**Kick-off: hot-cathode ionization gauge tube**

Our coater and furnace customers need a high-vacuum gauge head that plugs into controllers they already own. We want a hot-cathode ionization gauge tube with no electronics of its own. Volume is 3,000 a year. It is a mid-priced product, replaced whole when it burns out, so cost matters, but a steady reading matters more.

**Fixed interfaces**
- Port: KF40 to ISO 2861, with its standard clamp and centring ring.
- Cable: octal socket to IEC 60067. Filament on pins 1 and 5, collector on 3, earth on 2 and 4, grid on 6 and 8.
- Controller: grid +225 V, filament +25 V, collector 0 V. The filament supply gives 2 A at 2 V. Emission is 1 mA, or 0.1 mA above 0.1 Pa. The degassing supply gives up to 1.5 A at 2 V for ten minutes.

**Targets**
- Reads from 2×10⁻⁵ to 1 Pa.
- Nitrogen sensitivity 0.15 per Pa ±15%, because the controllers are set to it.
- At least 5 l/s between port and electrodes, so that the tube's own gas does not falsify the reading.
- Helium leak below 1×10⁻⁹ mbar·l/s. It bears full vacuum, and venting to 2 bar absolute.
- At most 150 mm from seal face to plug end, and nowhere wider than its 55 mm flange.
- At most 500 g.
- Room at 0 to 50 °C; bake at 80 °C with the cable off. The body stays below 85 °C outside, because cables lie against it.
- Pumps shake it at up to 120 Hz.
- The socket pulls off with 80 N. People lean on the plug: 150 N sideways at its tip.
- Our repair bench must reach the air-side wiring without opening the vacuum.

We have CNC milling and turning, sheet and wire work, clean assembly, precision welding and vacuum furnaces. Outside suppliers cover castings, mouldings, glass and ceramics, springs, plating, machined parts and standard hardware.

---

**A small current and a hot wire**

At the bottom of the range the ion current is 0.15 per Pa × 1 mA × 2×10⁻⁵ Pa = 3 nA. It has to leave a vessel that also holds a grid at +225 V and a filament at about 1,400 °C. Leakage, filament position and heat therefore decide more than strength does, except where somebody leans on the plug.

The first choice is the order of the electrodes. A Bayard-Alpert set, with a fine collector wire on the axis and the filament outside the grid, has a much lower X-ray limit. With a 20 mm grid in a 30 mm vessel, though, its filament stands in a gap of about 5 mm between grid and wall, and the sensitivity depends on where in that gap it stands. I need ±15% from tube to tube, so I take the concentric triode: filament on the axis, grid round it, and a cage round both as ion collector. The price is an X-ray limit near 10⁻⁵ Pa, uncomfortably close to the bottom of the range.

The grid is a free molybdenum helix, Ø8, of 0.2 mm wire at 3 mm pitch with 7.5 turns. The wire blocks 0.2/3 = 7%, so electrons cross it many times. Both ends go to the plug, so about 1.1 A degasses it directly. The lower end returns up a molybdenum post only 0.5 mm thick, which catches few electrons. I estimate the helix rings at 160 Hz, above the pumps.

The cage is 0.3 mm stainless sheet, Ø23 × 24, with 90 windows of 2.8 mm. Gas enters through these and the open ends.

A tungsten filament needs about 2,000 °C and burns when air gets in. I buy a 0.15 mm iridium hairpin coated with yttria, which emits at 1,400 °C and bears air. Its 28 mm legs grow about 28 × 7×10⁻⁶ × 1,300 = 0.25 mm. At the top they stand only 1.7 mm from the grid, so they must not bow. A tungsten spring hook on a separate insulated rod pulls the apex with about 0.02 N. It is overbent by 1.4 mm at the eye, so growth costs it 0.25/1.4 = 18% of its pull.

**Getting seven wires through the wall**

A bare glass tube of Ø33 × 1.5 would be cheap, but 150 N at the plug would put 150 × 92/1,120 = 12 MPa in it, more than I allow in glass. I make a metal vessel: a Ø33 stainless tube with 1.5 mm wall, a floor below and a header above that carries every electrode.

Seven alumina insulators are brazed into the header. In a stainless plate, each Ø3.9 shank would see the metal shrink 10×10⁻⁶ × 760 K × 3.9 = 0.03 mm more than itself after brazing. Kovar follows alumina closely, so header and pins are Kovar. The header has a 3 mm plate and a 7 mm skirt, which keeps the heat of the final weld and the growth of the stainless tube away from the brazes. The plate is earthed and lies between all the insulators, so leakage from the grid ends there and not at the collector. A thin shield below keeps evaporated metal off the ceramic flanks.

The neck has a 16 mm bore and is 32.5 mm long. For air it passes 12.1 × 1.6³/(3.25 + 1.33 × 1.6) = 9 l/s. A 12 mm bore would pass about 4 l/s and fail. A neck as wide as the port, Ø41, would push the Ø5.1 washers of the cover screws out to Ø51, leaving under 2 mm a side for the cover's edge. It buys flow that nobody asked for.

The neck's spigots pass through flange and floor and are welded from inside. Floor, tube and header meet in square butts of equal wall, fully penetrated. None of these joints leaves a crevice open to the vacuum.

**Keeping hands off the seals**

The plug must not hang on the feedthroughs. Its moulded base stands on four legs in shallow seats of the header, and an aluminium case slides over the vessel and traps the base under a lip. Pushing runs through the legs. Pulling runs through a 3 mm O-ring, squeezed to 2.3 mm, into the case and four M2.5 screws to the floor. The squeeze also takes up weld shrinkage. The legs sit at uneven angles, so the base fits one way only.

The case is Ø48 × 86 with a 35 mm bore. A 1.5 mm wall would save about 140 g, but would have no metal for axial threads, and would leave a 6 mm air gap round the tube. My gap is 1 mm and carries about five times the heat. In steel this case would weigh 71 cm³ × 7.9 = 560 g, over the limit by itself; in aluminium it is 190 g. With the screws out it slides off over the plug, and every lead lies open, still wired. The leads bridge 16 mm, room enough for an iron.

**Making 3,000 a year**

That is batch work with hand jigs. Flange, floor and header are turned from bar; neck, envelope and case from tube. The flange's seal face and recess are cut in one chucking. Pins and posts are cut from straightened wire; grid and hook are wound. The shield and cage are laser cut, and the cage is then rolled, its seam backed by a post. The insulators are pressed and fired, with only the shank ground. The plug base justifies a simple two-plate mould. The eight brass pins per tube are cold headed, pressed in and staked. Filament, O-ring, screws, spring washers and wire are bought.

Assembly starts with the furnace braze of insulators and pins into the header. Shield, grid post, grid and hook follow; the filament is hung in the eye and its feet are drawn up to their pins; the cage goes on last. Neck, floor, flange and envelope become one stainless body, electropolished together. The electrodes are lowered in and the header is butt welded with argon inside. After leak test and bake come the plug, soldered leads, O-ring, case, screws, calibration and label.

**Where it stands against the brief**

- KF40, octal plug and pin order: met, with a Ø41.2 recess and pins on Ø17.45. Pin 7 is free.
- Height: met, 32 + 60 + 26.5 + 14.2 = 132.7 mm of 150.
- Width: met, 48.2 mm over the label; only the flange reaches 55.
- Mass: met, 420 g of 500, nearly half of it the case.
- Flow: met, about 9 l/s through the neck and nearly 8 l/s with the space up to the cage, where 5 are needed.
- Sensitivity: to be tested. I estimate 0.137 per Pa, 9% low but inside the band; each tube is calibrated. If the first ones fall below 0.1275, grid or cage must change.
- Range: missed at the bottom on my estimate, and to be tested. At 2×10⁻⁵ Pa the X-ray current may be half as large as the true signal, which makes 0.137 × 1.5 = 0.21 per Pa against 0.17 at most. This is the triode's main weakness. Before release, your customers' controllers must be shown to subtract each tube's X-ray current, measured at calibration far below 10⁻⁵ Pa. If they cannot, the tube needs a set with a finer collector, whose sensitivity may vary more from tube to tube. The model doesn't have that set yet; it still has the cage as ion collector. The top isn't shown: linearity up to 1 Pa at 0.1 mA must be measured.
- Controller supplies: to be tested. I estimate up to 2 A at 1.9 V for the filament, which leaves no spare current (a tube that needs more calls for thinner, shorter wire), and 1.1 A at 1.9 V for degassing.
- Leak rate: to be tested on every tube. Four welds and fourteen brazes close the wall, and any one can scrap it.
- Vacuum and venting: met. One bar either way puts about 0.1 × 16.5/1.5 = 1.1 MPa in the tube and 0.75 × 0.1 × 14²/3² = 1.6 MPa in the header's plate, before its holes are counted; even tenfold stays far below the yields, over 200 MPa.
- Body temperature: to be tested. At 6 W I estimate 25 K above the room, so 75 °C.
- Bake at 80 °C: met; the weakest materials, PBT and polyester film, bear over 100 °C.
- Vibration: to be tested, on the 160 Hz estimate for the grid. The filament on its hook has yet to be worked out.
- Pull of 80 N: strength met, at 20 N a screw, which bears over 1,000 N, and 10 N a plug pin, only 3 MPa in its brass flare. How far the O-ring lets the base lift is to be tested.
- Side load of 150 N: to be tested. The plug's post sees 150 × 14.2/46.7 = 46 MPa. If the lip takes the push and all four legs keep the base upright, each leg carries 150 × 15.7/(25.5 × 4) = 23 N and sees 23 × 19.2/7.3 = 60 MPa; uneven contact would raise that. PBT-GF30 breaks near 130 MPa at room temperature; its strength at 75 °C and at the R0.3 roots must be worked out. The neck's spigot just above the flange weld sees 150 × 130/210 = 93 MPa. Of the metal pieces the floor is worst: 14,900 N·mm gives a peak of 11.9 N/mm at the screw circle, and a radial strip alone would see 11.9 × (20/9) × 11 × 6/3² = 194 MPa at its bore, against a yield near 205. The full plate and its stub share this load, but the margin is thin: the whole plate, screw holes included, has to be calculated, and thickened if it yields.
- Access to wiring: met, by four screws.
- Cost: not costed; parts and hand work must be priced first. A burnt filament scraps the whole tube.

design.py (build123d, millimetres) builds the pieces and their assembly, and ends with product, the parts list, where each made piece names the folder of its shop programs. Its other words: joins: how the copies of a body hold; order: each copy with the way it comes from, and how far; show: about six seconds of the product at work; stands: false if it is held, hung or bolted down; mounted: what a wall, door or bench holds; yearly: how many are made in a year; spec: the ratings, loads, sizes and flows of such a product; harnesses: wires and cables with their ends, holds and runs, cut to length; fills: oil, gas, sand, potting or vacuum in a vessel, not drawn; tolerances: datums, sizes and fits that matter, by piece.

FILE: design.py
"""Hot cathode ionization gauge tube, a concentric triode, in a metal case on a KF40 flange."""
from math import ceil, cos, radians, sin, tan

from build123d import *


def polar(radius, angle):
    return radius * cos(radians(angle)), radius * sin(radians(angle))


STAINLESS, KOVAR, ALUMINIUM = "stainless steel 304", "nickel alloy Kovar", "aluminium 6061-T6"

# Flange: ISO 2861 KF40
KF_D, KF_RIM, KF_TAPER = 55, 3, 15
KF_RECESS_D, KF_RECESS = 41.2, 2.5
EDGE = 0.3  # edge break and lead-in
PLAY = 0.04  # off each welded spigot

# Neck
NECK_D, COLLAR_D, COLLAR_Z = 19, 20.5, 19
NECK_BORE, SPIGOT_D = 16, 18
HUB_Z = KF_RIM + (KF_D - NECK_D) / 2 * tan(radians(KF_TAPER))

# Case and label
CASE_D, CASE_H, CASE_Z, CASE_ROUND = 48, 86, 32, 1.5
CASE_BORE, LIP_BORE, LIP_T = 35, 28, 2  # close round the envelope, whose heat it takes
SEAT_D, SEAT_PLAY = 46, 0.1  # takes the envelope floor
SCREW_D, SCREW_CIRCLE = 2.5, 40
SCREW_L, SCREW_CLEAR, TAP_DRILL, TAP_DEPTH, DRILL_DEPTH = 8, 2.9, 2.05, 6.5, 8
WASHER_D, WASHER_BORE, WASHER_T = 5.1, 2.6, 0.6
LABEL_H, LABEL_T, LABEL_DROP = 20, 0.1, 2
LABEL_WRAP = 300  # degrees, open at the back
TOP_Z = CASE_Z + CASE_H
SCREWS = [polar(SCREW_CIRCLE / 2, angle) for angle in range(45, 360, 90)]

# Vacuum envelope: floor, tube and header meet in square butts of one wall, welded right through, with no crevice
TUBE_D, TUBE_BORE, TUBE_L = 33, 30, 41
FLOOR_T, FLOOR_H = 3, 9
HEADER_T, HEADER_H, HEADER_BORE, LEDGE = 3, 10, 28, 3.3
TUBE_Z = CASE_Z + FLOOR_H
HEADER_Z = TUBE_Z + TUBE_L
HEADER_TOP = HEADER_Z + HEADER_H

PLUG_PINS, PLUG_CIRCLE, PLUG_PIN_D, PLUG_PIN_L, TIP_R = 8, 17.45, 2.36, 11.1, 0.8
POST_D, POST_H, POST_ROUND, POST_DRAFT, KEY_D, KEY_H = 7.9, 14.2, 1.5, 0.5, 2.3, 12.5
DECK_T, DECK_PROUD, RIM_T, HOLLOW_D, POST_WALL = 4, 0.5, 3, 22, 2.2
BASE_PLAY, ROOT_R, GATE_FLAT, DRAFT = 0.3, 0.3, 0.6, 1
LEG_D, LEG_CIRCLE, LEG_SEAT_D, LEG_SEAT = 4.2, 27, 3.9, 1
LEG_ANGLES = 65, 115, 205, 335  # uneven, so that the base stands on the header one way only
RING_BORE, RING_CORD, RING_ROOM = 28, 3, 2.3  # the squeezed O-ring holds the base down
BEAD_D, BEAD_H, BEAD_SEAT, PIN_HOLE = 3.4, 0.8, 3.6, 2.3  # the knurled shank is tight in its hole
TAIL_BORE, TAIL_DEPTH, FLARE_D, FLARE_T = 1.4, 2, 3.2, 0.4
DECK_Z = TOP_Z + DECK_PROUD
SHOULDER = DECK_PROUD + LIP_T + RING_ROOM
BASE_H = SHOULDER + RIM_T
LEG_L = DECK_Z - BASE_H - HEADER_TOP + LEG_SEAT
TAIL_Z = DECK_Z - DECK_T - FLARE_T

# Feedthroughs and their shield
PIN_D, BRAZE_PLAY = 1.2, 0.1  # room for metallising and filler
BUSH_D, BUSH_L, BUSH_HEAD_D, BUSH_HEAD_H = 4, 5.5, 5, 2.5
SHIELD_D, SHIELD_HOLE, SHEET_T = 29.6, 3.2, 0.3
PIN_OUT, ROD_OUT, EARTH_SEAT = 6, 3, 1.5
PIN_TOP = HEADER_TOP + PIN_OUT
ROD_TOP = HEADER_TOP + ROD_OUT

# Electrodes, which hang from the header: filament on the axis +25 V, grid round it +225 V, cage (ion collector) 0 V
CAGE_D, CAGE_H = 23, 24
ROWS, COLUMNS, ROW_PITCH = 5, 18, 4
WINDOW, WINDOW_R = 2.8, 0.5
CAGE_SEAM = 1  # degrees of gap, which the seam weld closes
CAGE_TOP = HEADER_Z - 5
CAGE_Z = CAGE_TOP - CAGE_H
GRID_D, GRID_WIRE, GRID_PITCH, GRID_TURNS = 8, 0.2, 3, 7.5  # 93% open, for about 0.14 /Pa in nitrogen
GRID_TAIL, GRID_BEND_R, GRID_POST_D = 6, 0.5, 0.5  # a thin post catches few electrons
GRID_H = GRID_PITCH * GRID_TURNS
GRID_Z = CAGE_Z
FILAMENT_WIRE, FILAMENT_LEG, FILAMENT_LEAN, FILAMENT_R = 0.15, 28, 3.5, 0.6
PIN_END = CAGE_TOP + 0.5
LAP = 2  # of a wire on its pin
PIN_L = PIN_TOP - PIN_END
GRID_POST_L = PIN_END + LAP - GRID_Z
GRID_FOOT, GRID_PIN_Y = GRID_POST_L - GRID_H - GRID_BEND_R, GRID_TAIL + GRID_BEND_R
CAGE_POST_L = PIN_TOP - CAGE_Z
EARTH_PIN_L = PIN_OUT + EARTH_SEAT

# Spring hook: a wrap round the rod's end, an arm down to the lowest bend and up to the axis, and a hanger with an eye
ROD_X, WRAP_TURNS, WRAP_PITCH = 9, 5, 0.4
HOOK_R, HOOK_ROOT, HOOK_OUT, HOOK_BACK, HOOK_RISE = 1, 0.5, 30, 45, 2
HOOK_HANGER, EYE_R, HOOK_TIP = 4, 0.4, 0.5
HOOK_WIRE, HOOK_FREE = 0.15, 10  # bent 10 degrees further than it sits: 1.4 at the eye, about 0.02 N
WRAP_R, WRAP_H = (PIN_D + HOOK_WIRE) / 2 + 0.01, WRAP_TURNS * WRAP_PITCH

# Bent wires: a length is a straight, a pair is a bend (degrees to the left, radius)
GRID_BENDS = [GRID_TAIL, (90, GRID_BEND_R), GRID_FOOT]
FILAMENT_BENDS = [LAP, (FILAMENT_LEAN, FILAMENT_R), FILAMENT_LEG, (180 - 2 * FILAMENT_LEAN, FILAMENT_R),
                  FILAMENT_LEG, (FILAMENT_LEAN, FILAMENT_R), LAP]
FILAMENT_FOOT = FILAMENT_R + FILAMENT_LEG * sin(radians(FILAMENT_LEAN))
APEX_Z = PIN_END - FILAMENT_R - FILAMENT_LEG * cos(radians(FILAMENT_LEAN))
(OUT_X, OUT_Z), (BACK_X, BACK_Z) = polar(1, HOOK_OUT), polar(HOOK_RISE, HOOK_BACK)
HOOK_ARM = (ROD_X - EYE_R - HOOK_ROOT - HOOK_R * (1 + 2 * OUT_Z) - BACK_X) / OUT_X
HOOK_BENDS = [HOOK_ROOT, (HOOK_OUT, HOOK_R), HOOK_ARM, (-HOOK_OUT - HOOK_BACK, HOOK_R), HOOK_RISE,
              (HOOK_BACK - 90, HOOK_R), HOOK_HANGER, (180, EYE_R), HOOK_TIP]
HOOK_H = HOOK_R * (2 * OUT_X - 1) - HOOK_ARM * OUT_Z + BACK_Z + HOOK_HANGER + EYE_R
HOOK_Z = APEX_Z + (FILAMENT_WIRE + HOOK_WIRE) / 2 - HOOK_H
ROD_L = ceil(ROD_TOP - HOOK_Z + WRAP_H + EDGE)

# Places in the header and in the plug
FILAMENT_PINS = [(0, side * (FILAMENT_FOOT + (PIN_D + FILAMENT_WIRE) / 2)) for side in (1, -1)]
GRID_POST = (-(GRID_D + GRID_WIRE + GRID_POST_D) / 2, GRID_PIN_Y)
GRID_PINS = [((GRID_D + GRID_WIRE + PIN_D) / 2, GRID_PIN_Y), (GRID_POST[0] - (GRID_POST_D + PIN_D) / 2, GRID_PIN_Y)]
CAGE_POSTS = [(0, side * (CAGE_D / 2 - SHEET_T - PIN_D / 2)) for side in (-1, 1)]
ROD = (ROD_X, -WRAP_R)
SHORT_PINS = [*FILAMENT_PINS, *GRID_PINS]
BUSHES = [*SHORT_PINS, *CAGE_POSTS, ROD]
EARTH_PINS = [polar(CAGE_D / 2, angle) for angle in (-60, -120)]  # on both sides of the collector's lead
LEGS = [polar(LEG_CIRCLE / 2, angle) for angle in LEG_ANGLES]
PLUG_PLACES = [polar(PLUG_CIRCLE / 2, -i * 360 / PLUG_PINS) for i in range(PLUG_PINS)]  # clockwise from the key
UP = (Align.CENTER, Align.CENTER, Align.MIN)
DOWN = (Align.CENTER, Align.CENTER, Align.MAX)


def rim(part, d, z):
    """The circular edge of that diameter at that height."""
    return [e for e in part.edges().filter_by(GeomType.CIRCLE)
            if abs(e.radius - d / 2) < 0.01 and abs(e.arc_center.Z - z) < 0.01]


def straight_wire(d, length):
    with BuildPart() as wire:
        Cylinder(d / 2, length, align=DOWN)
    return wire.part


def bent_path(start, heading, bends):
    """Straights and bends in the XZ plane."""
    with BuildLine() as path:
        at, way = Vector(start), Vector(heading)
        for step in bends:
            if isinstance(step, tuple):
                angle, radius = step
                chord = way.rotate(Axis.Y, -angle / 2) * 2 * radius * abs(sin(radians(angle / 2)))
                TangentArc(at, at + chord, tangent=way)
                at, way = at + chord, way.rotate(Axis.Y, -angle)
            else:
                Line(at, at + way * step)
                at += way * step
    return path.edges()


def coil_path(radius, pitch, turns, z=0):
    """A right-handed helix that starts on the +y side, half a turn at a time."""
    half = Helix(pitch, pitch / 2, radius).edge()
    return [Location((0, 0, z + i * pitch / 2), (0, 0, 90 + i * 180)) * half for i in range(round(2 * turns))]


def bent_wire(d, edges):
    path = Wire(edges)
    with BuildPart() as wire:
        with BuildSketch(Plane(path @ 0, z_dir=path % 0)):
            Circle(d / 2)
        sweep(path=path)
    return wire.part


def make_flange():
    with BuildPart() as flange:
        with BuildSketch(Plane.XZ):
            Polygon((0, 0), (KF_D / 2, 0), (KF_D / 2, KF_RIM), (NECK_D / 2, HUB_Z), (0, HUB_Z), align=None)
        revolve(axis=Axis.Z)
        Cylinder(KF_RECESS_D / 2, KF_RECESS, align=UP, mode=Mode.SUBTRACT)  # takes the KF40 centring ring
        Hole(SPIGOT_D / 2)
        chamfer(rim(flange, KF_D, 0) + rim(flange, KF_RECESS_D, 0), EDGE)
    return flange.part


def make_neck():
    """Its spigots pass through flange and floor, so that both welds lie on the vacuum side."""
    top = CASE_Z + FLOOR_T
    with BuildPart() as neck:
        for d, low, high in (SPIGOT_D - PLAY, KF_RECESS, top), (NECK_D, HUB_Z, COLLAR_Z), (COLLAR_D, COLLAR_Z, CASE_Z):
            with Locations((0, 0, low)):
                Cylinder(d / 2, high - low, align=UP)
        Hole(NECK_BORE / 2)
        chamfer(rim(neck, SPIGOT_D - PLAY, KF_RECESS) + rim(neck, SPIGOT_D - PLAY, top), EDGE)
    return neck.part


def make_envelope_floor():  # its rim closes the case and takes the screws, outside the vacuum wall
    with BuildPart() as floor:
        Cylinder((SEAT_D - SEAT_PLAY) / 2, FLOOR_T, align=UP)
        chamfer(floor.edges().filter_by(GeomType.CIRCLE), EDGE)
        Cylinder(TUBE_D / 2, FLOOR_H, align=UP)
        with Locations((0, 0, FLOOR_H)):
            CounterBoreHole(SPIGOT_D / 2, TUBE_BORE / 2, FLOOR_H - FLOOR_T)
        with Locations(*SCREWS):
            Hole(SCREW_CLEAR / 2)
    return floor.part


def make_envelope():
    with BuildPart() as envelope:
        Cylinder(TUBE_D / 2, TUBE_L, align=UP)
        Hole(TUBE_BORE / 2)
    return envelope.part


def make_header():  # its skirt keeps the weld's heat and the envelope's growth off the brazes
    with BuildPart() as header:
        Cylinder(TUBE_D / 2, HEADER_H, align=UP)
        chamfer(rim(header, TUBE_D, HEADER_H), EDGE)
        Cylinder(HEADER_BORE / 2, HEADER_H - HEADER_T, align=UP, mode=Mode.SUBTRACT)
        Cylinder(TUBE_BORE / 2, LEDGE, align=UP, mode=Mode.SUBTRACT)  # leaves a ledge for the shield
        with Locations((0, 0, HEADER_H)):
            with Locations(*BUSHES):
                Hole(BUSH_D / 2, HEADER_T)
            with Locations(*EARTH_PINS):
                Hole((PIN_D + BRAZE_PLAY) / 2, EARTH_SEAT)
            with Locations(*LEGS):
                Hole(LEG_SEAT_D / 2, LEG_SEAT)
    return header.part


def make_insulator(grinding=0):
    shank = BUSH_D - BRAZE_PLAY + grinding
    with BuildPart() as insulator:
        Cylinder(BUSH_HEAD_D / 2, BUSH_HEAD_H, align=UP)
        Cylinder(shank / 2, BUSH_L, align=DOWN)
        Hole((PIN_D + BRAZE_PLAY) / 2)
        chamfer(rim(insulator, BUSH_HEAD_D, BUSH_HEAD_H), EDGE)
        chamfer(rim(insulator, shank, -BUSH_L), EDGE + grinding / 2)
    return insulator.part


def make_header_pin():
    return straight_wire(PIN_D, PIN_L)


def make_earth_pin():
    return straight_wire(PIN_D, EARTH_PIN_L)


def make_grid_post():
    return straight_wire(GRID_POST_D, GRID_POST_L)


def make_hook_rod():
    return straight_wire(PIN_D, ROD_L)


def make_cage_post():
    return straight_wire(PIN_D, CAGE_POST_L)


def make_shield():  # keeps evaporated metal off the insulators
    with BuildPart() as shield:
        Cylinder(SHIELD_D / 2, SHEET_T, align=UP)
        with Locations(*BUSHES):
            Hole(SHIELD_HOLE / 2)
    return shield.part


def make_grid():  # a free helix with one tail to a grid pin and one to the grid post: a current of 1.1 A degasses it
    coil = coil_path(GRID_D / 2, GRID_PITCH, GRID_TURNS)
    low, high = (bent_path(end, (1, 0, 0), GRID_BENDS) for end in (coil[0] @ 0, coil[-1] @ 1))
    return bent_wire(GRID_WIRE, [*reversed(low), *coil, *high])


def make_filament():  # iridium, which bears air when hot, with yttria on the whole of both legs
    return bent_wire(FILAMENT_WIRE, bent_path((-FILAMENT_FOOT, 0, LAP), (0, 0, -1), FILAMENT_BENDS))


def make_spring_hook():
    """Its eye keeps the hot hairpin taut. The wrap gives and bears on the rod, so no bending reaches the weld at its end."""
    wrap = coil_path(WRAP_R, WRAP_PITCH, WRAP_TURNS, -WRAP_H)
    return bent_wire(HOOK_WIRE, [*wrap, *bent_path(wrap[-1] @ 1, (-1, 0, 0), HOOK_BENDS)])


def make_cage():
    """The ion collector, on two insulated posts; one of them backs the whole seam."""
    with BuildPart() as cage:
        with BuildSketch(Plane.XZ.rotated((0, 0, CAGE_SEAM / 2))):
            with Locations((CAGE_D / 2, 0)):
                Rectangle(SHEET_T, CAGE_H, align=(Align.MAX, Align.MIN))
        revolve(axis=Axis.Z, revolution_arc=360 - CAGE_SEAM)
        with BuildSketch(*[Plane.YZ.rotated((0, 0, (i + 0.5) * 360 / COLUMNS)) for i in range(COLUMNS)]):
            with Locations((0, CAGE_H / 2)), GridLocations(0, ROW_PITCH, 1, ROWS):
                RectangleRounded(WINDOW, WINDOW, WINDOW_R)
        extrude(amount=CAGE_D, mode=Mode.SUBTRACT)
    return cage.part


def make_case():
    """A cover that slides on over the wired tube, and comes off again when its screws are out."""
    with BuildPart() as case:
        Cylinder(CASE_D / 2, CASE_H, align=UP)
        for d, depth in (LIP_BORE, CASE_H), (CASE_BORE, CASE_H - LIP_T), (SEAT_D, FLOOR_T):
            Cylinder(d / 2, depth, align=UP, mode=Mode.SUBTRACT)
        fillet(rim(case, CASE_D, CASE_H), CASE_ROUND)
        chamfer(rim(case, CASE_D, 0) + rim(case, CASE_BORE, FLOOR_T) + rim(case, LIP_BORE, CASE_H), EDGE)
        with Locations((0, 0, FLOOR_T)), Locations(*SCREWS):  # blind M2.5 threads
            Hole(SCREW_D / 2, TAP_DEPTH)
            Hole(TAP_DRILL / 2, DRILL_DEPTH)
    return case.part


def make_plug_base():
    """Octal base. It stands on the header, and the lip of the case traps it."""
    with BuildPart() as base:
        with BuildSketch(Plane.XY.offset(-BASE_H)):  # rim
            Circle((CASE_BORE - BASE_PLAY) / 2)
            with Locations((0, CASE_BORE / 2)):  # a flat keeps the gate's scar off the case
                Rectangle(CASE_BORE, 2 * GATE_FLAT, mode=Mode.SUBTRACT)
        extrude(amount=RIM_T, taper=DRAFT)
        with BuildSketch(Plane.XY.offset(-SHOULDER)):
            Circle((LIP_BORE - BASE_PLAY) / 2)
        extrude(amount=SHOULDER, taper=DRAFT)
        with BuildSketch(Plane.XY.offset(-BASE_H)):  # hollow underside
            Circle(HOLLOW_D / 2)
        extrude(amount=BASE_H - DECK_T, taper=DRAFT, mode=Mode.SUBTRACT)
        with BuildSketch():
            Circle(POST_D / 2)
        extrude(amount=POST_H, taper=POST_DRAFT)
        fillet(base.edges().group_by(Axis.Z)[-1], POST_ROUND)
        with BuildSketch(Plane.XY.offset(-DECK_T)):  # core of the post
            Circle(POST_D / 2 - POST_WALL)
        extrude(amount=DECK_T + POST_H - POST_WALL, taper=POST_DRAFT, mode=Mode.SUBTRACT)
        for z in -DECK_T, 0, POST_H - POST_WALL:
            fillet(base.edges().filter_by_position(Axis.Z, z - 0.01, z + 0.01).filter_by(Plane.XY), ROOT_R)
        with BuildSketch():  # key, between pins 8 and 1
            with PolarLocations(POST_D / 2, 1, 180 / PLUG_PINS):
                Circle(KEY_D / 2)
        extrude(amount=KEY_H, taper=POST_DRAFT)
        with BuildSketch(Plane.XY.offset(-BASE_H)):  # legs, between which the leads are soldered
            with Locations(*LEGS):
                Circle(LEG_D / 2)
        extrude(amount=-LEG_L, taper=DRAFT)
        fillet(rim(base, LEG_D, -BASE_H) + rim(base, LIP_BORE - BASE_PLAY, -SHOULDER), ROOT_R)
        with Locations(*PLUG_PLACES):
            CounterBoreHole(PIN_HOLE / 2, BEAD_SEAT / 2, BEAD_H)
    return base.part


def make_plug_pin(tail=None):
    """As staked; with a tail length, as it is before staking. The shank under the bead has a straight knurl."""
    end = -DECK_T - (tail or FLARE_T)
    with BuildPart() as pin:
        with Locations((0, 0, end)):
            Cylinder(PLUG_PIN_D / 2, PLUG_PIN_L - end, align=UP)
            if not tail:
                Cylinder(FLARE_D / 2, FLARE_T, align=UP)
        fillet(rim(pin, PLUG_PIN_D, PLUG_PIN_L), TIP_R)
        Cylinder(BEAD_D / 2, BEAD_H, align=DOWN)
        with Locations((0, 0, TAIL_DEPTH - DECK_T)):  # solder cup
            Cylinder(TAIL_BORE / 2, DECK_T, align=DOWN, mode=Mode.SUBTRACT)
    return pin.part


def make_o_ring():
    with BuildPart() as ring:
        Torus((RING_BORE + RING_CORD) / 2, RING_CORD / 2)
    return ring.part


def make_label():
    with BuildPart() as label:
        with BuildSketch(Plane.XZ):
            with Locations((CASE_D / 2, 0)):
                Rectangle(LABEL_T, LABEL_H, align=Align.MIN)
        revolve(axis=Axis.Z, revolution_arc=LABEL_WRAP)
    return label.part


def make_spring_washer():  # DIN 127 B M2.5, pressed flat
    with BuildPart() as washer:
        Cylinder(WASHER_D / 2, WASHER_T, align=UP)
        Hole(WASHER_BORE / 2)
        Box(WASHER_D, EDGE, WASHER_T, align=(Align.MIN, Align.CENTER, Align.MIN), mode=Mode.SUBTRACT)
    return washer.part


def make_screw():
    """ISO 7380 M2.5x8."""
    head_d, head_h, land, crown_d, key = 4.7, 1.4, 0.2, 2, 1.5
    with BuildPart() as screw:
        with BuildSketch(Plane.XZ):
            with BuildLine():
                Polyline((crown_d / 2, head_h), (0, head_h), (0, -SCREW_L), (SCREW_D / 2, -SCREW_L),
                         (SCREW_D / 2, 0), (head_d / 2, 0), (head_d / 2, land))
                RadiusArc((crown_d / 2, head_h), (head_d / 2, land), SCREW_D)
            make_face()
        revolve(axis=Axis.Z)
        with BuildSketch(Plane.XY.offset(head_h)):
            RegularPolygon(key / 2, 6, major_radius=False)
        extrude(amount=land - head_h, mode=Mode.SUBTRACT)
    return screw.part


if __name__ == "__main__":
    insulator, header_pin, earth_pin = make_insulator(), make_header_pin(), make_earth_pin()
    cage_post, plug_pin, washer, screw = make_cage_post(), make_plug_pin(), make_spring_washer(), make_screw()
    assembly = Compound(children=[
        Location((0, 0, 0)) * make_flange(),  # Flange-1
        Location((0, 0, 0)) * make_neck(),  # Neck-1
        Location((0, 0, CASE_Z)) * make_envelope_floor(),  # Envelope floor-1
        Location((0, 0, TUBE_Z)) * make_envelope(),  # Envelope-1
        Location((0, 0, HEADER_Z)) * make_header(),  # Header-1
        *[Location((x, y, HEADER_TOP)) * insulator for x, y in BUSHES],  # Insulator
        *[Location((x, y, PIN_TOP)) * header_pin for x, y in SHORT_PINS],  # Header pin
        *[Location((x, y, PIN_TOP)) * cage_post for x, y in CAGE_POSTS],  # Cage post
        *[Location((x, y, PIN_TOP)) * earth_pin for x, y in EARTH_PINS],  # Earth pin
        Location((*ROD, ROD_TOP)) * make_hook_rod(),  # Hook rod-1
        Location((0, 0, HEADER_Z + LEDGE - SHEET_T)) * make_shield(),  # Shield-1
        Location((*GRID_POST, PIN_END + LAP)) * make_grid_post(),  # Grid post-1
        Location((0, 0, GRID_Z), (0, 0, 90)) * make_grid(),  # Grid-1
        Location((*ROD, HOOK_Z)) * make_spring_hook(),  # Spring hook-1
        Location((0, 0, PIN_END), (0, 0, 90)) * make_filament(),  # Filament-1
        Location((0, 0, CAGE_Z), (0, 0, -90)) * make_cage(),  # Cage-1
        Location((0, 0, DECK_Z)) * make_plug_base(),  # Plug base-1
        *[Location((x, y, DECK_Z)) * plug_pin for x, y in PLUG_PLACES],  # Plug pin
        Location((0, 0, TOP_Z - LIP_T - RING_ROOM / 2)) * make_o_ring(),  # O-ring-1
        Location((0, 0, CASE_Z)) * make_case(),  # Case-1
        *[Location((x, y, CASE_Z - WASHER_T)) * washer for x, y in SCREWS],  # Spring washer
        *[Location((x, y, CASE_Z - WASHER_T), (180, 0, 0)) * screw for x, y in SCREWS],  # Screw
        Location((0, 0, TOP_Z - LABEL_DROP - LABEL_H), (0, 0, -90 - LABEL_WRAP / 2)) * make_label(),  # Label-1
    ])


def copies(name, count):
    return [f"{name}-{i + 1}" for i in range(count)]


def made(name, material, finish, **more):
    return {name: {"folder": name.lower().replace(" ", "_"), "material": material, "finish": finish, **more}}


def put(names, way, travel):
    return {"put": names, "from": way, "travel": travel}


def lead(net, copy, place, plug_pin, length, colour, amps):
    """A short lead from a pin of the header up to a plug pin, fitted before the case goes on."""
    return {"name": f"{net} lead", "after": "@plug",
            "ends": {"header": {"on": copy, "by": "solder", "at": [*place, PIN_TOP], "out": ABOVE},
                     "plug": {"on": f"Plug pin-{plug_pin}", "by": "solder", "at": [*PLUG_PLACES[plug_pin - 1], TAIL_Z], "out": BELOW}},
            "runs": [["header", length, "plug"]],
            "wires": [[net, "header.1", "plug.1", f"AWG24 {colour} PTFE 600 V", amps]]}


def fit(d, z, size):
    return {"at": [d / 2, 0, z], "size": size}


def level(x, y, z, band=0.05):
    return {"at": [x, y, z], "place": band}


ABOVE, BELOW = [0, 0, 1], [0, 0, -1]
ON_WALL, ON_RING = ((TUBE_D + TUBE_BORE) / 4, 0), ((RING_BORE + RING_CORD) / 2, 0)
insulators, cage_posts = copies("Insulator", len(BUSHES)), copies("Cage post", len(CAGE_POSTS))
earth_pins, plug_pins = copies("Earth pin", len(EARTH_PINS)), copies("Plug pin", PLUG_PINS)
live_pins = [*copies("Header pin", len(SHORT_PINS)), *cage_posts, "Hook rod-1"]

product = {
    "name": "Hot cathode ionization gauge, KF40",
    "yearly": 3000,
    "pieces": {
        **made("Flange", STAINLESS, "stainless steel"),
        **made("Neck", STAINLESS, "stainless steel"),
        **made("Envelope floor", STAINLESS, "stainless steel"),
        **made("Envelope", STAINLESS, "stainless steel"),
        **made("Header", KOVAR, "nickel"),
        **made("Insulator", "ceramic Al2O3", "white ceramic"),
        **made("Header pin", KOVAR, "nickel"),
        **made("Earth pin", KOVAR, "nickel"),
        **made("Grid post", "molybdenum", "molybdenum"),
        **made("Hook rod", KOVAR, "nickel"),
        **made("Cage post", KOVAR, "nickel"),
        **made("Shield", STAINLESS, "stainless steel"),
        **made("Grid", "molybdenum", "molybdenum"),
        **made("Spring hook", "tungsten", "tungsten", flexible=True),
        **made("Cage", STAINLESS, "stainless steel"),
        **made("Case", ALUMINIUM, "aluminium"),
        **made("Plug base", "PBT-GF30 V0", "#e4e1cd plastic"),
        **made("Plug pin", "brass C260", "nickel", set=True),
        **made("Label", "polyester film", "#e2dfd8 plastic", flexible=True),
        "Filament": {"bought": "ion gauge hairpin filament, iridium 0.15 with 20 um yttria, feet and apex bare, 2 V 4 W",
                     "material": "iridium metal", "finish": "bright metal"},
        "O-ring": {"bought": "ORING 28x3", "material": "silicone", "finish": "red rubber"},
        "Spring washer": {"bought": "spring lock washer M2.5, DIN 127 B, 2.6 x 5.1 x 0.6",
                          "material": "zinc steel", "finish": "zinc steel", "grams": 0.06},
        "Screw": {"bought": "ISO7380 M2.5x8", "finish": "stainless steel"},
    },
    "joins": [
        # vacuum wall: TIG without filler; the neck from inside, the two butts right through, in a jig, with argon behind
        ["Neck-1", "Envelope floor-1", "weld"], ["Envelope-1", "Envelope floor-1", "weld"],
        ["Neck-1", "Flange-1", "weld"], ["Header-1", "Envelope-1", "weld"],
        # feedthroughs: silver-copper, in a vacuum furnace
        *[[name, "Header-1", "braze"] for name in insulators + earth_pins],
        *[[pin, bush, "braze"] for pin, bush in zip(live_pins, insulators)],
        # shield and cage: laser spots; wires: resistance spot welds
        ["Shield-1", "Header-1", "weld"], *[["Cage-1", post, "weld"] for post in cage_posts],
        ["Filament-1", "Header pin-1", "weld"], ["Filament-1", "Header pin-2", "weld"],
        ["Grid-1", "Header pin-3", "weld"], ["Grid-1", "Grid post-1", "weld"], ["Grid post-1", "Header pin-4", "weld"],
        ["Spring hook-1", "Hook rod-1", "weld"],
        # air side
        ["Label-1", "Case-1", "glue"],
        *[[pin, "Plug base-1", how] for pin in plug_pins for how in ("press", "stake")],
    ],
    "order": [
        {"group": "electrodes", "steps": [
            {"put": ["Header-1"]},
            put(insulators, ABOVE, 15),
            put(live_pins + earth_pins, ABOVE, 60),  # the furnace jig sets their height
            put(["Shield-1"], BELOW, 50),
            put(["Grid post-1"], BELOW, 40),
            put(["Grid-1"], BELOW, 40),  # on a mandrel
            put(["Spring hook-1"], BELOW, 15),
            # the apex is hung in the eye, then the feet are drawn up to their pins
            {"put": ["Filament-1"], "path": [[0, 0, -1.5], [-1, 0, 0], [0, 0, -45]]},
            put(["Cage-1"], BELOW, 45)]},
        {"group": "plug", "steps": [{"put": ["Plug base-1"]}, put(plug_pins, ABOVE, 30)]},
        {"put": ["Neck-1"]},
        put(["Envelope floor-1"], ABOVE, 15),
        put(["Flange-1"], BELOW, 15),
        put(["Envelope-1"], ABOVE, 10),  # the stainless body is then electropolished as one
        put(["@electrodes"], ABOVE, 60),  # then leak test and bake, before any piece of the air side
        put(["@plug"], ABOVE, 20),
        put(["O-ring-1"], ABOVE, 25),
        put(["Case-1"], ABOVE, 105),
        put(copies("Spring washer", len(SCREWS)), BELOW, 5),
        put(copies("Screw", len(SCREWS)), BELOW, 12),
        put(["Label-1"], [0, -1, 0], 60),  # it comes flat and is rolled on
    ],
    "harnesses": [  # the collector's lead and pin lie between two earthed ones, across the plug from the grid's; pin 7 is free
        lead("Filament A", "Header pin-1", FILAMENT_PINS[0], 1, 18, "yellow", 2),
        lead("Earth", "Earth pin-1", EARTH_PINS[0], 2, 16, "green-yellow", 0.01),  # on to the case by its bare seat
        lead("Collector", "Cage post-1", CAGE_POSTS[0], 3, 15, "white", 0.001),
        lead("Guard", "Earth pin-2", EARTH_PINS[1], 4, 16, "black", 0.01),
        lead("Filament B", "Header pin-2", FILAMENT_PINS[1], 5, 18, "yellow", 2),
        lead("Grid A", "Header pin-4", GRID_PINS[1], 6, 15, "red", 1.1),
        lead("Grid B", "Header pin-3", GRID_PINS[0], 8, 15, "red", 1.1),
    ],
    "fills": [{"in": "Envelope-1", "of": "vacuum", "litres": 0.04}],  # only in use: it is open at the flange
    "show": [{"light": False, "seconds": 1}, {"light": True, "seconds": 5}],
    "tolerances": {
        "Flange": {"general": "ISO 2768-mK", "features": [
            {"at": [(KF_D + KF_RECESS_D) / 4, 0, 0], "place": 0.05, "ra": 0.8},  # the seal's land
            fit(KF_D, KF_RIM / 2, "h11"), fit(KF_RECESS_D, KF_RECESS / 2, "H11"), fit(SPIGOT_D, HUB_Z / 2, "H8")]},
        "Neck": {"features": [fit(SPIGOT_D - PLAY, z, "h8") for z in (HUB_Z / 2, CASE_Z + FLOOR_T / 2)]},
        "Insulator": {"features": [fit(PIN_D + BRAZE_PLAY, 0, [0, 0.12])]},  # braze gap 0.03 to 0.09 once metallised
        # the levels set the squeeze of the O-ring
        "Envelope floor": {"datums": [[SCREW_CIRCLE / 2, 0, FLOOR_T]], "features": [
            fit(SPIGOT_D, FLOOR_T / 2, "H8"), fit(SEAT_D - SEAT_PLAY, FLOOR_T / 2, "h9"), level(*ON_WALL, FLOOR_H)]},
        "Envelope": {"datums": [[*ON_WALL, 0]], "features": [level(*ON_WALL, TUBE_L)]},
        "Header": {"datums": [[*ON_WALL, 0]], "features": [level(*leg, HEADER_H - LEG_SEAT) for leg in LEGS]},
        "Plug base": {"datums": [[*LEGS[0], -BASE_H - LEG_L]], "features": [level(*ON_RING, -SHOULDER, 0.15)]},
        "Case": {"datums": [[SCREW_CIRCLE / 2, 0, FLOOR_T]],
                 "features": [fit(SEAT_D, FLOOR_T / 2, "H9"), level(*ON_RING, CASE_H - LIP_T)]}},
    "stands": False,
    "mounted": ["Flange-1"],
    "spec": {
        "size": [KF_D, KF_D, DECK_Z + POST_H],
        "mates": [["Flange-1", "KF40 flange", [0, 0, 0], BELOW], ["Plug base-1", "octal plug", [0, 0, DECK_Z], ABOVE]],
        "vacuum": ["Flange-1", "Neck-1", "Envelope floor-1", "Envelope-1", "Header-1"],
        "wetted": [*insulators, *live_pins, "Grid post-1", "Shield-1", "Cage-1", "Grid-1", "Filament-1", "Spring hook-1"],
        "meets": ["N2", "Ar", "air"],
        "mbar": 2e-7, "bake_c": 80, "range_c": [0, 50], "celsius": [0, 80], "grams": 420,
        "volts": 225,  # DC on the grid, limited and cut off by the controller
        "watts": 6, "hot": {"Filament-1": 1400, "Grid-1": 950},  # filament 4 W; grid 2 W while degassing, 10 minutes at most
        # no through-flow: gas diffuses between flange and electrodes, and the 1 bar presses from outside
        "flows": [{"of": "vacuum", "bar": 1, "in": [0, 0, HUB_Z], "out": [-GRID_D / 2, 0, APEX_Z], "bore": 15}],
        "loads": [{"in": "Envelope-1", "bar": 1},
                  {"on": "Plug base-1", "newtons": 80, "way": ABOVE, "at": [0, 0, DECK_Z]},  # pulling the socket off
                  {"on": "Plug base-1", "newtons": 150, "way": [1, 0, 0], "at": [0, 0, DECK_Z + POST_H]}],  # a hand on the post
    },
}
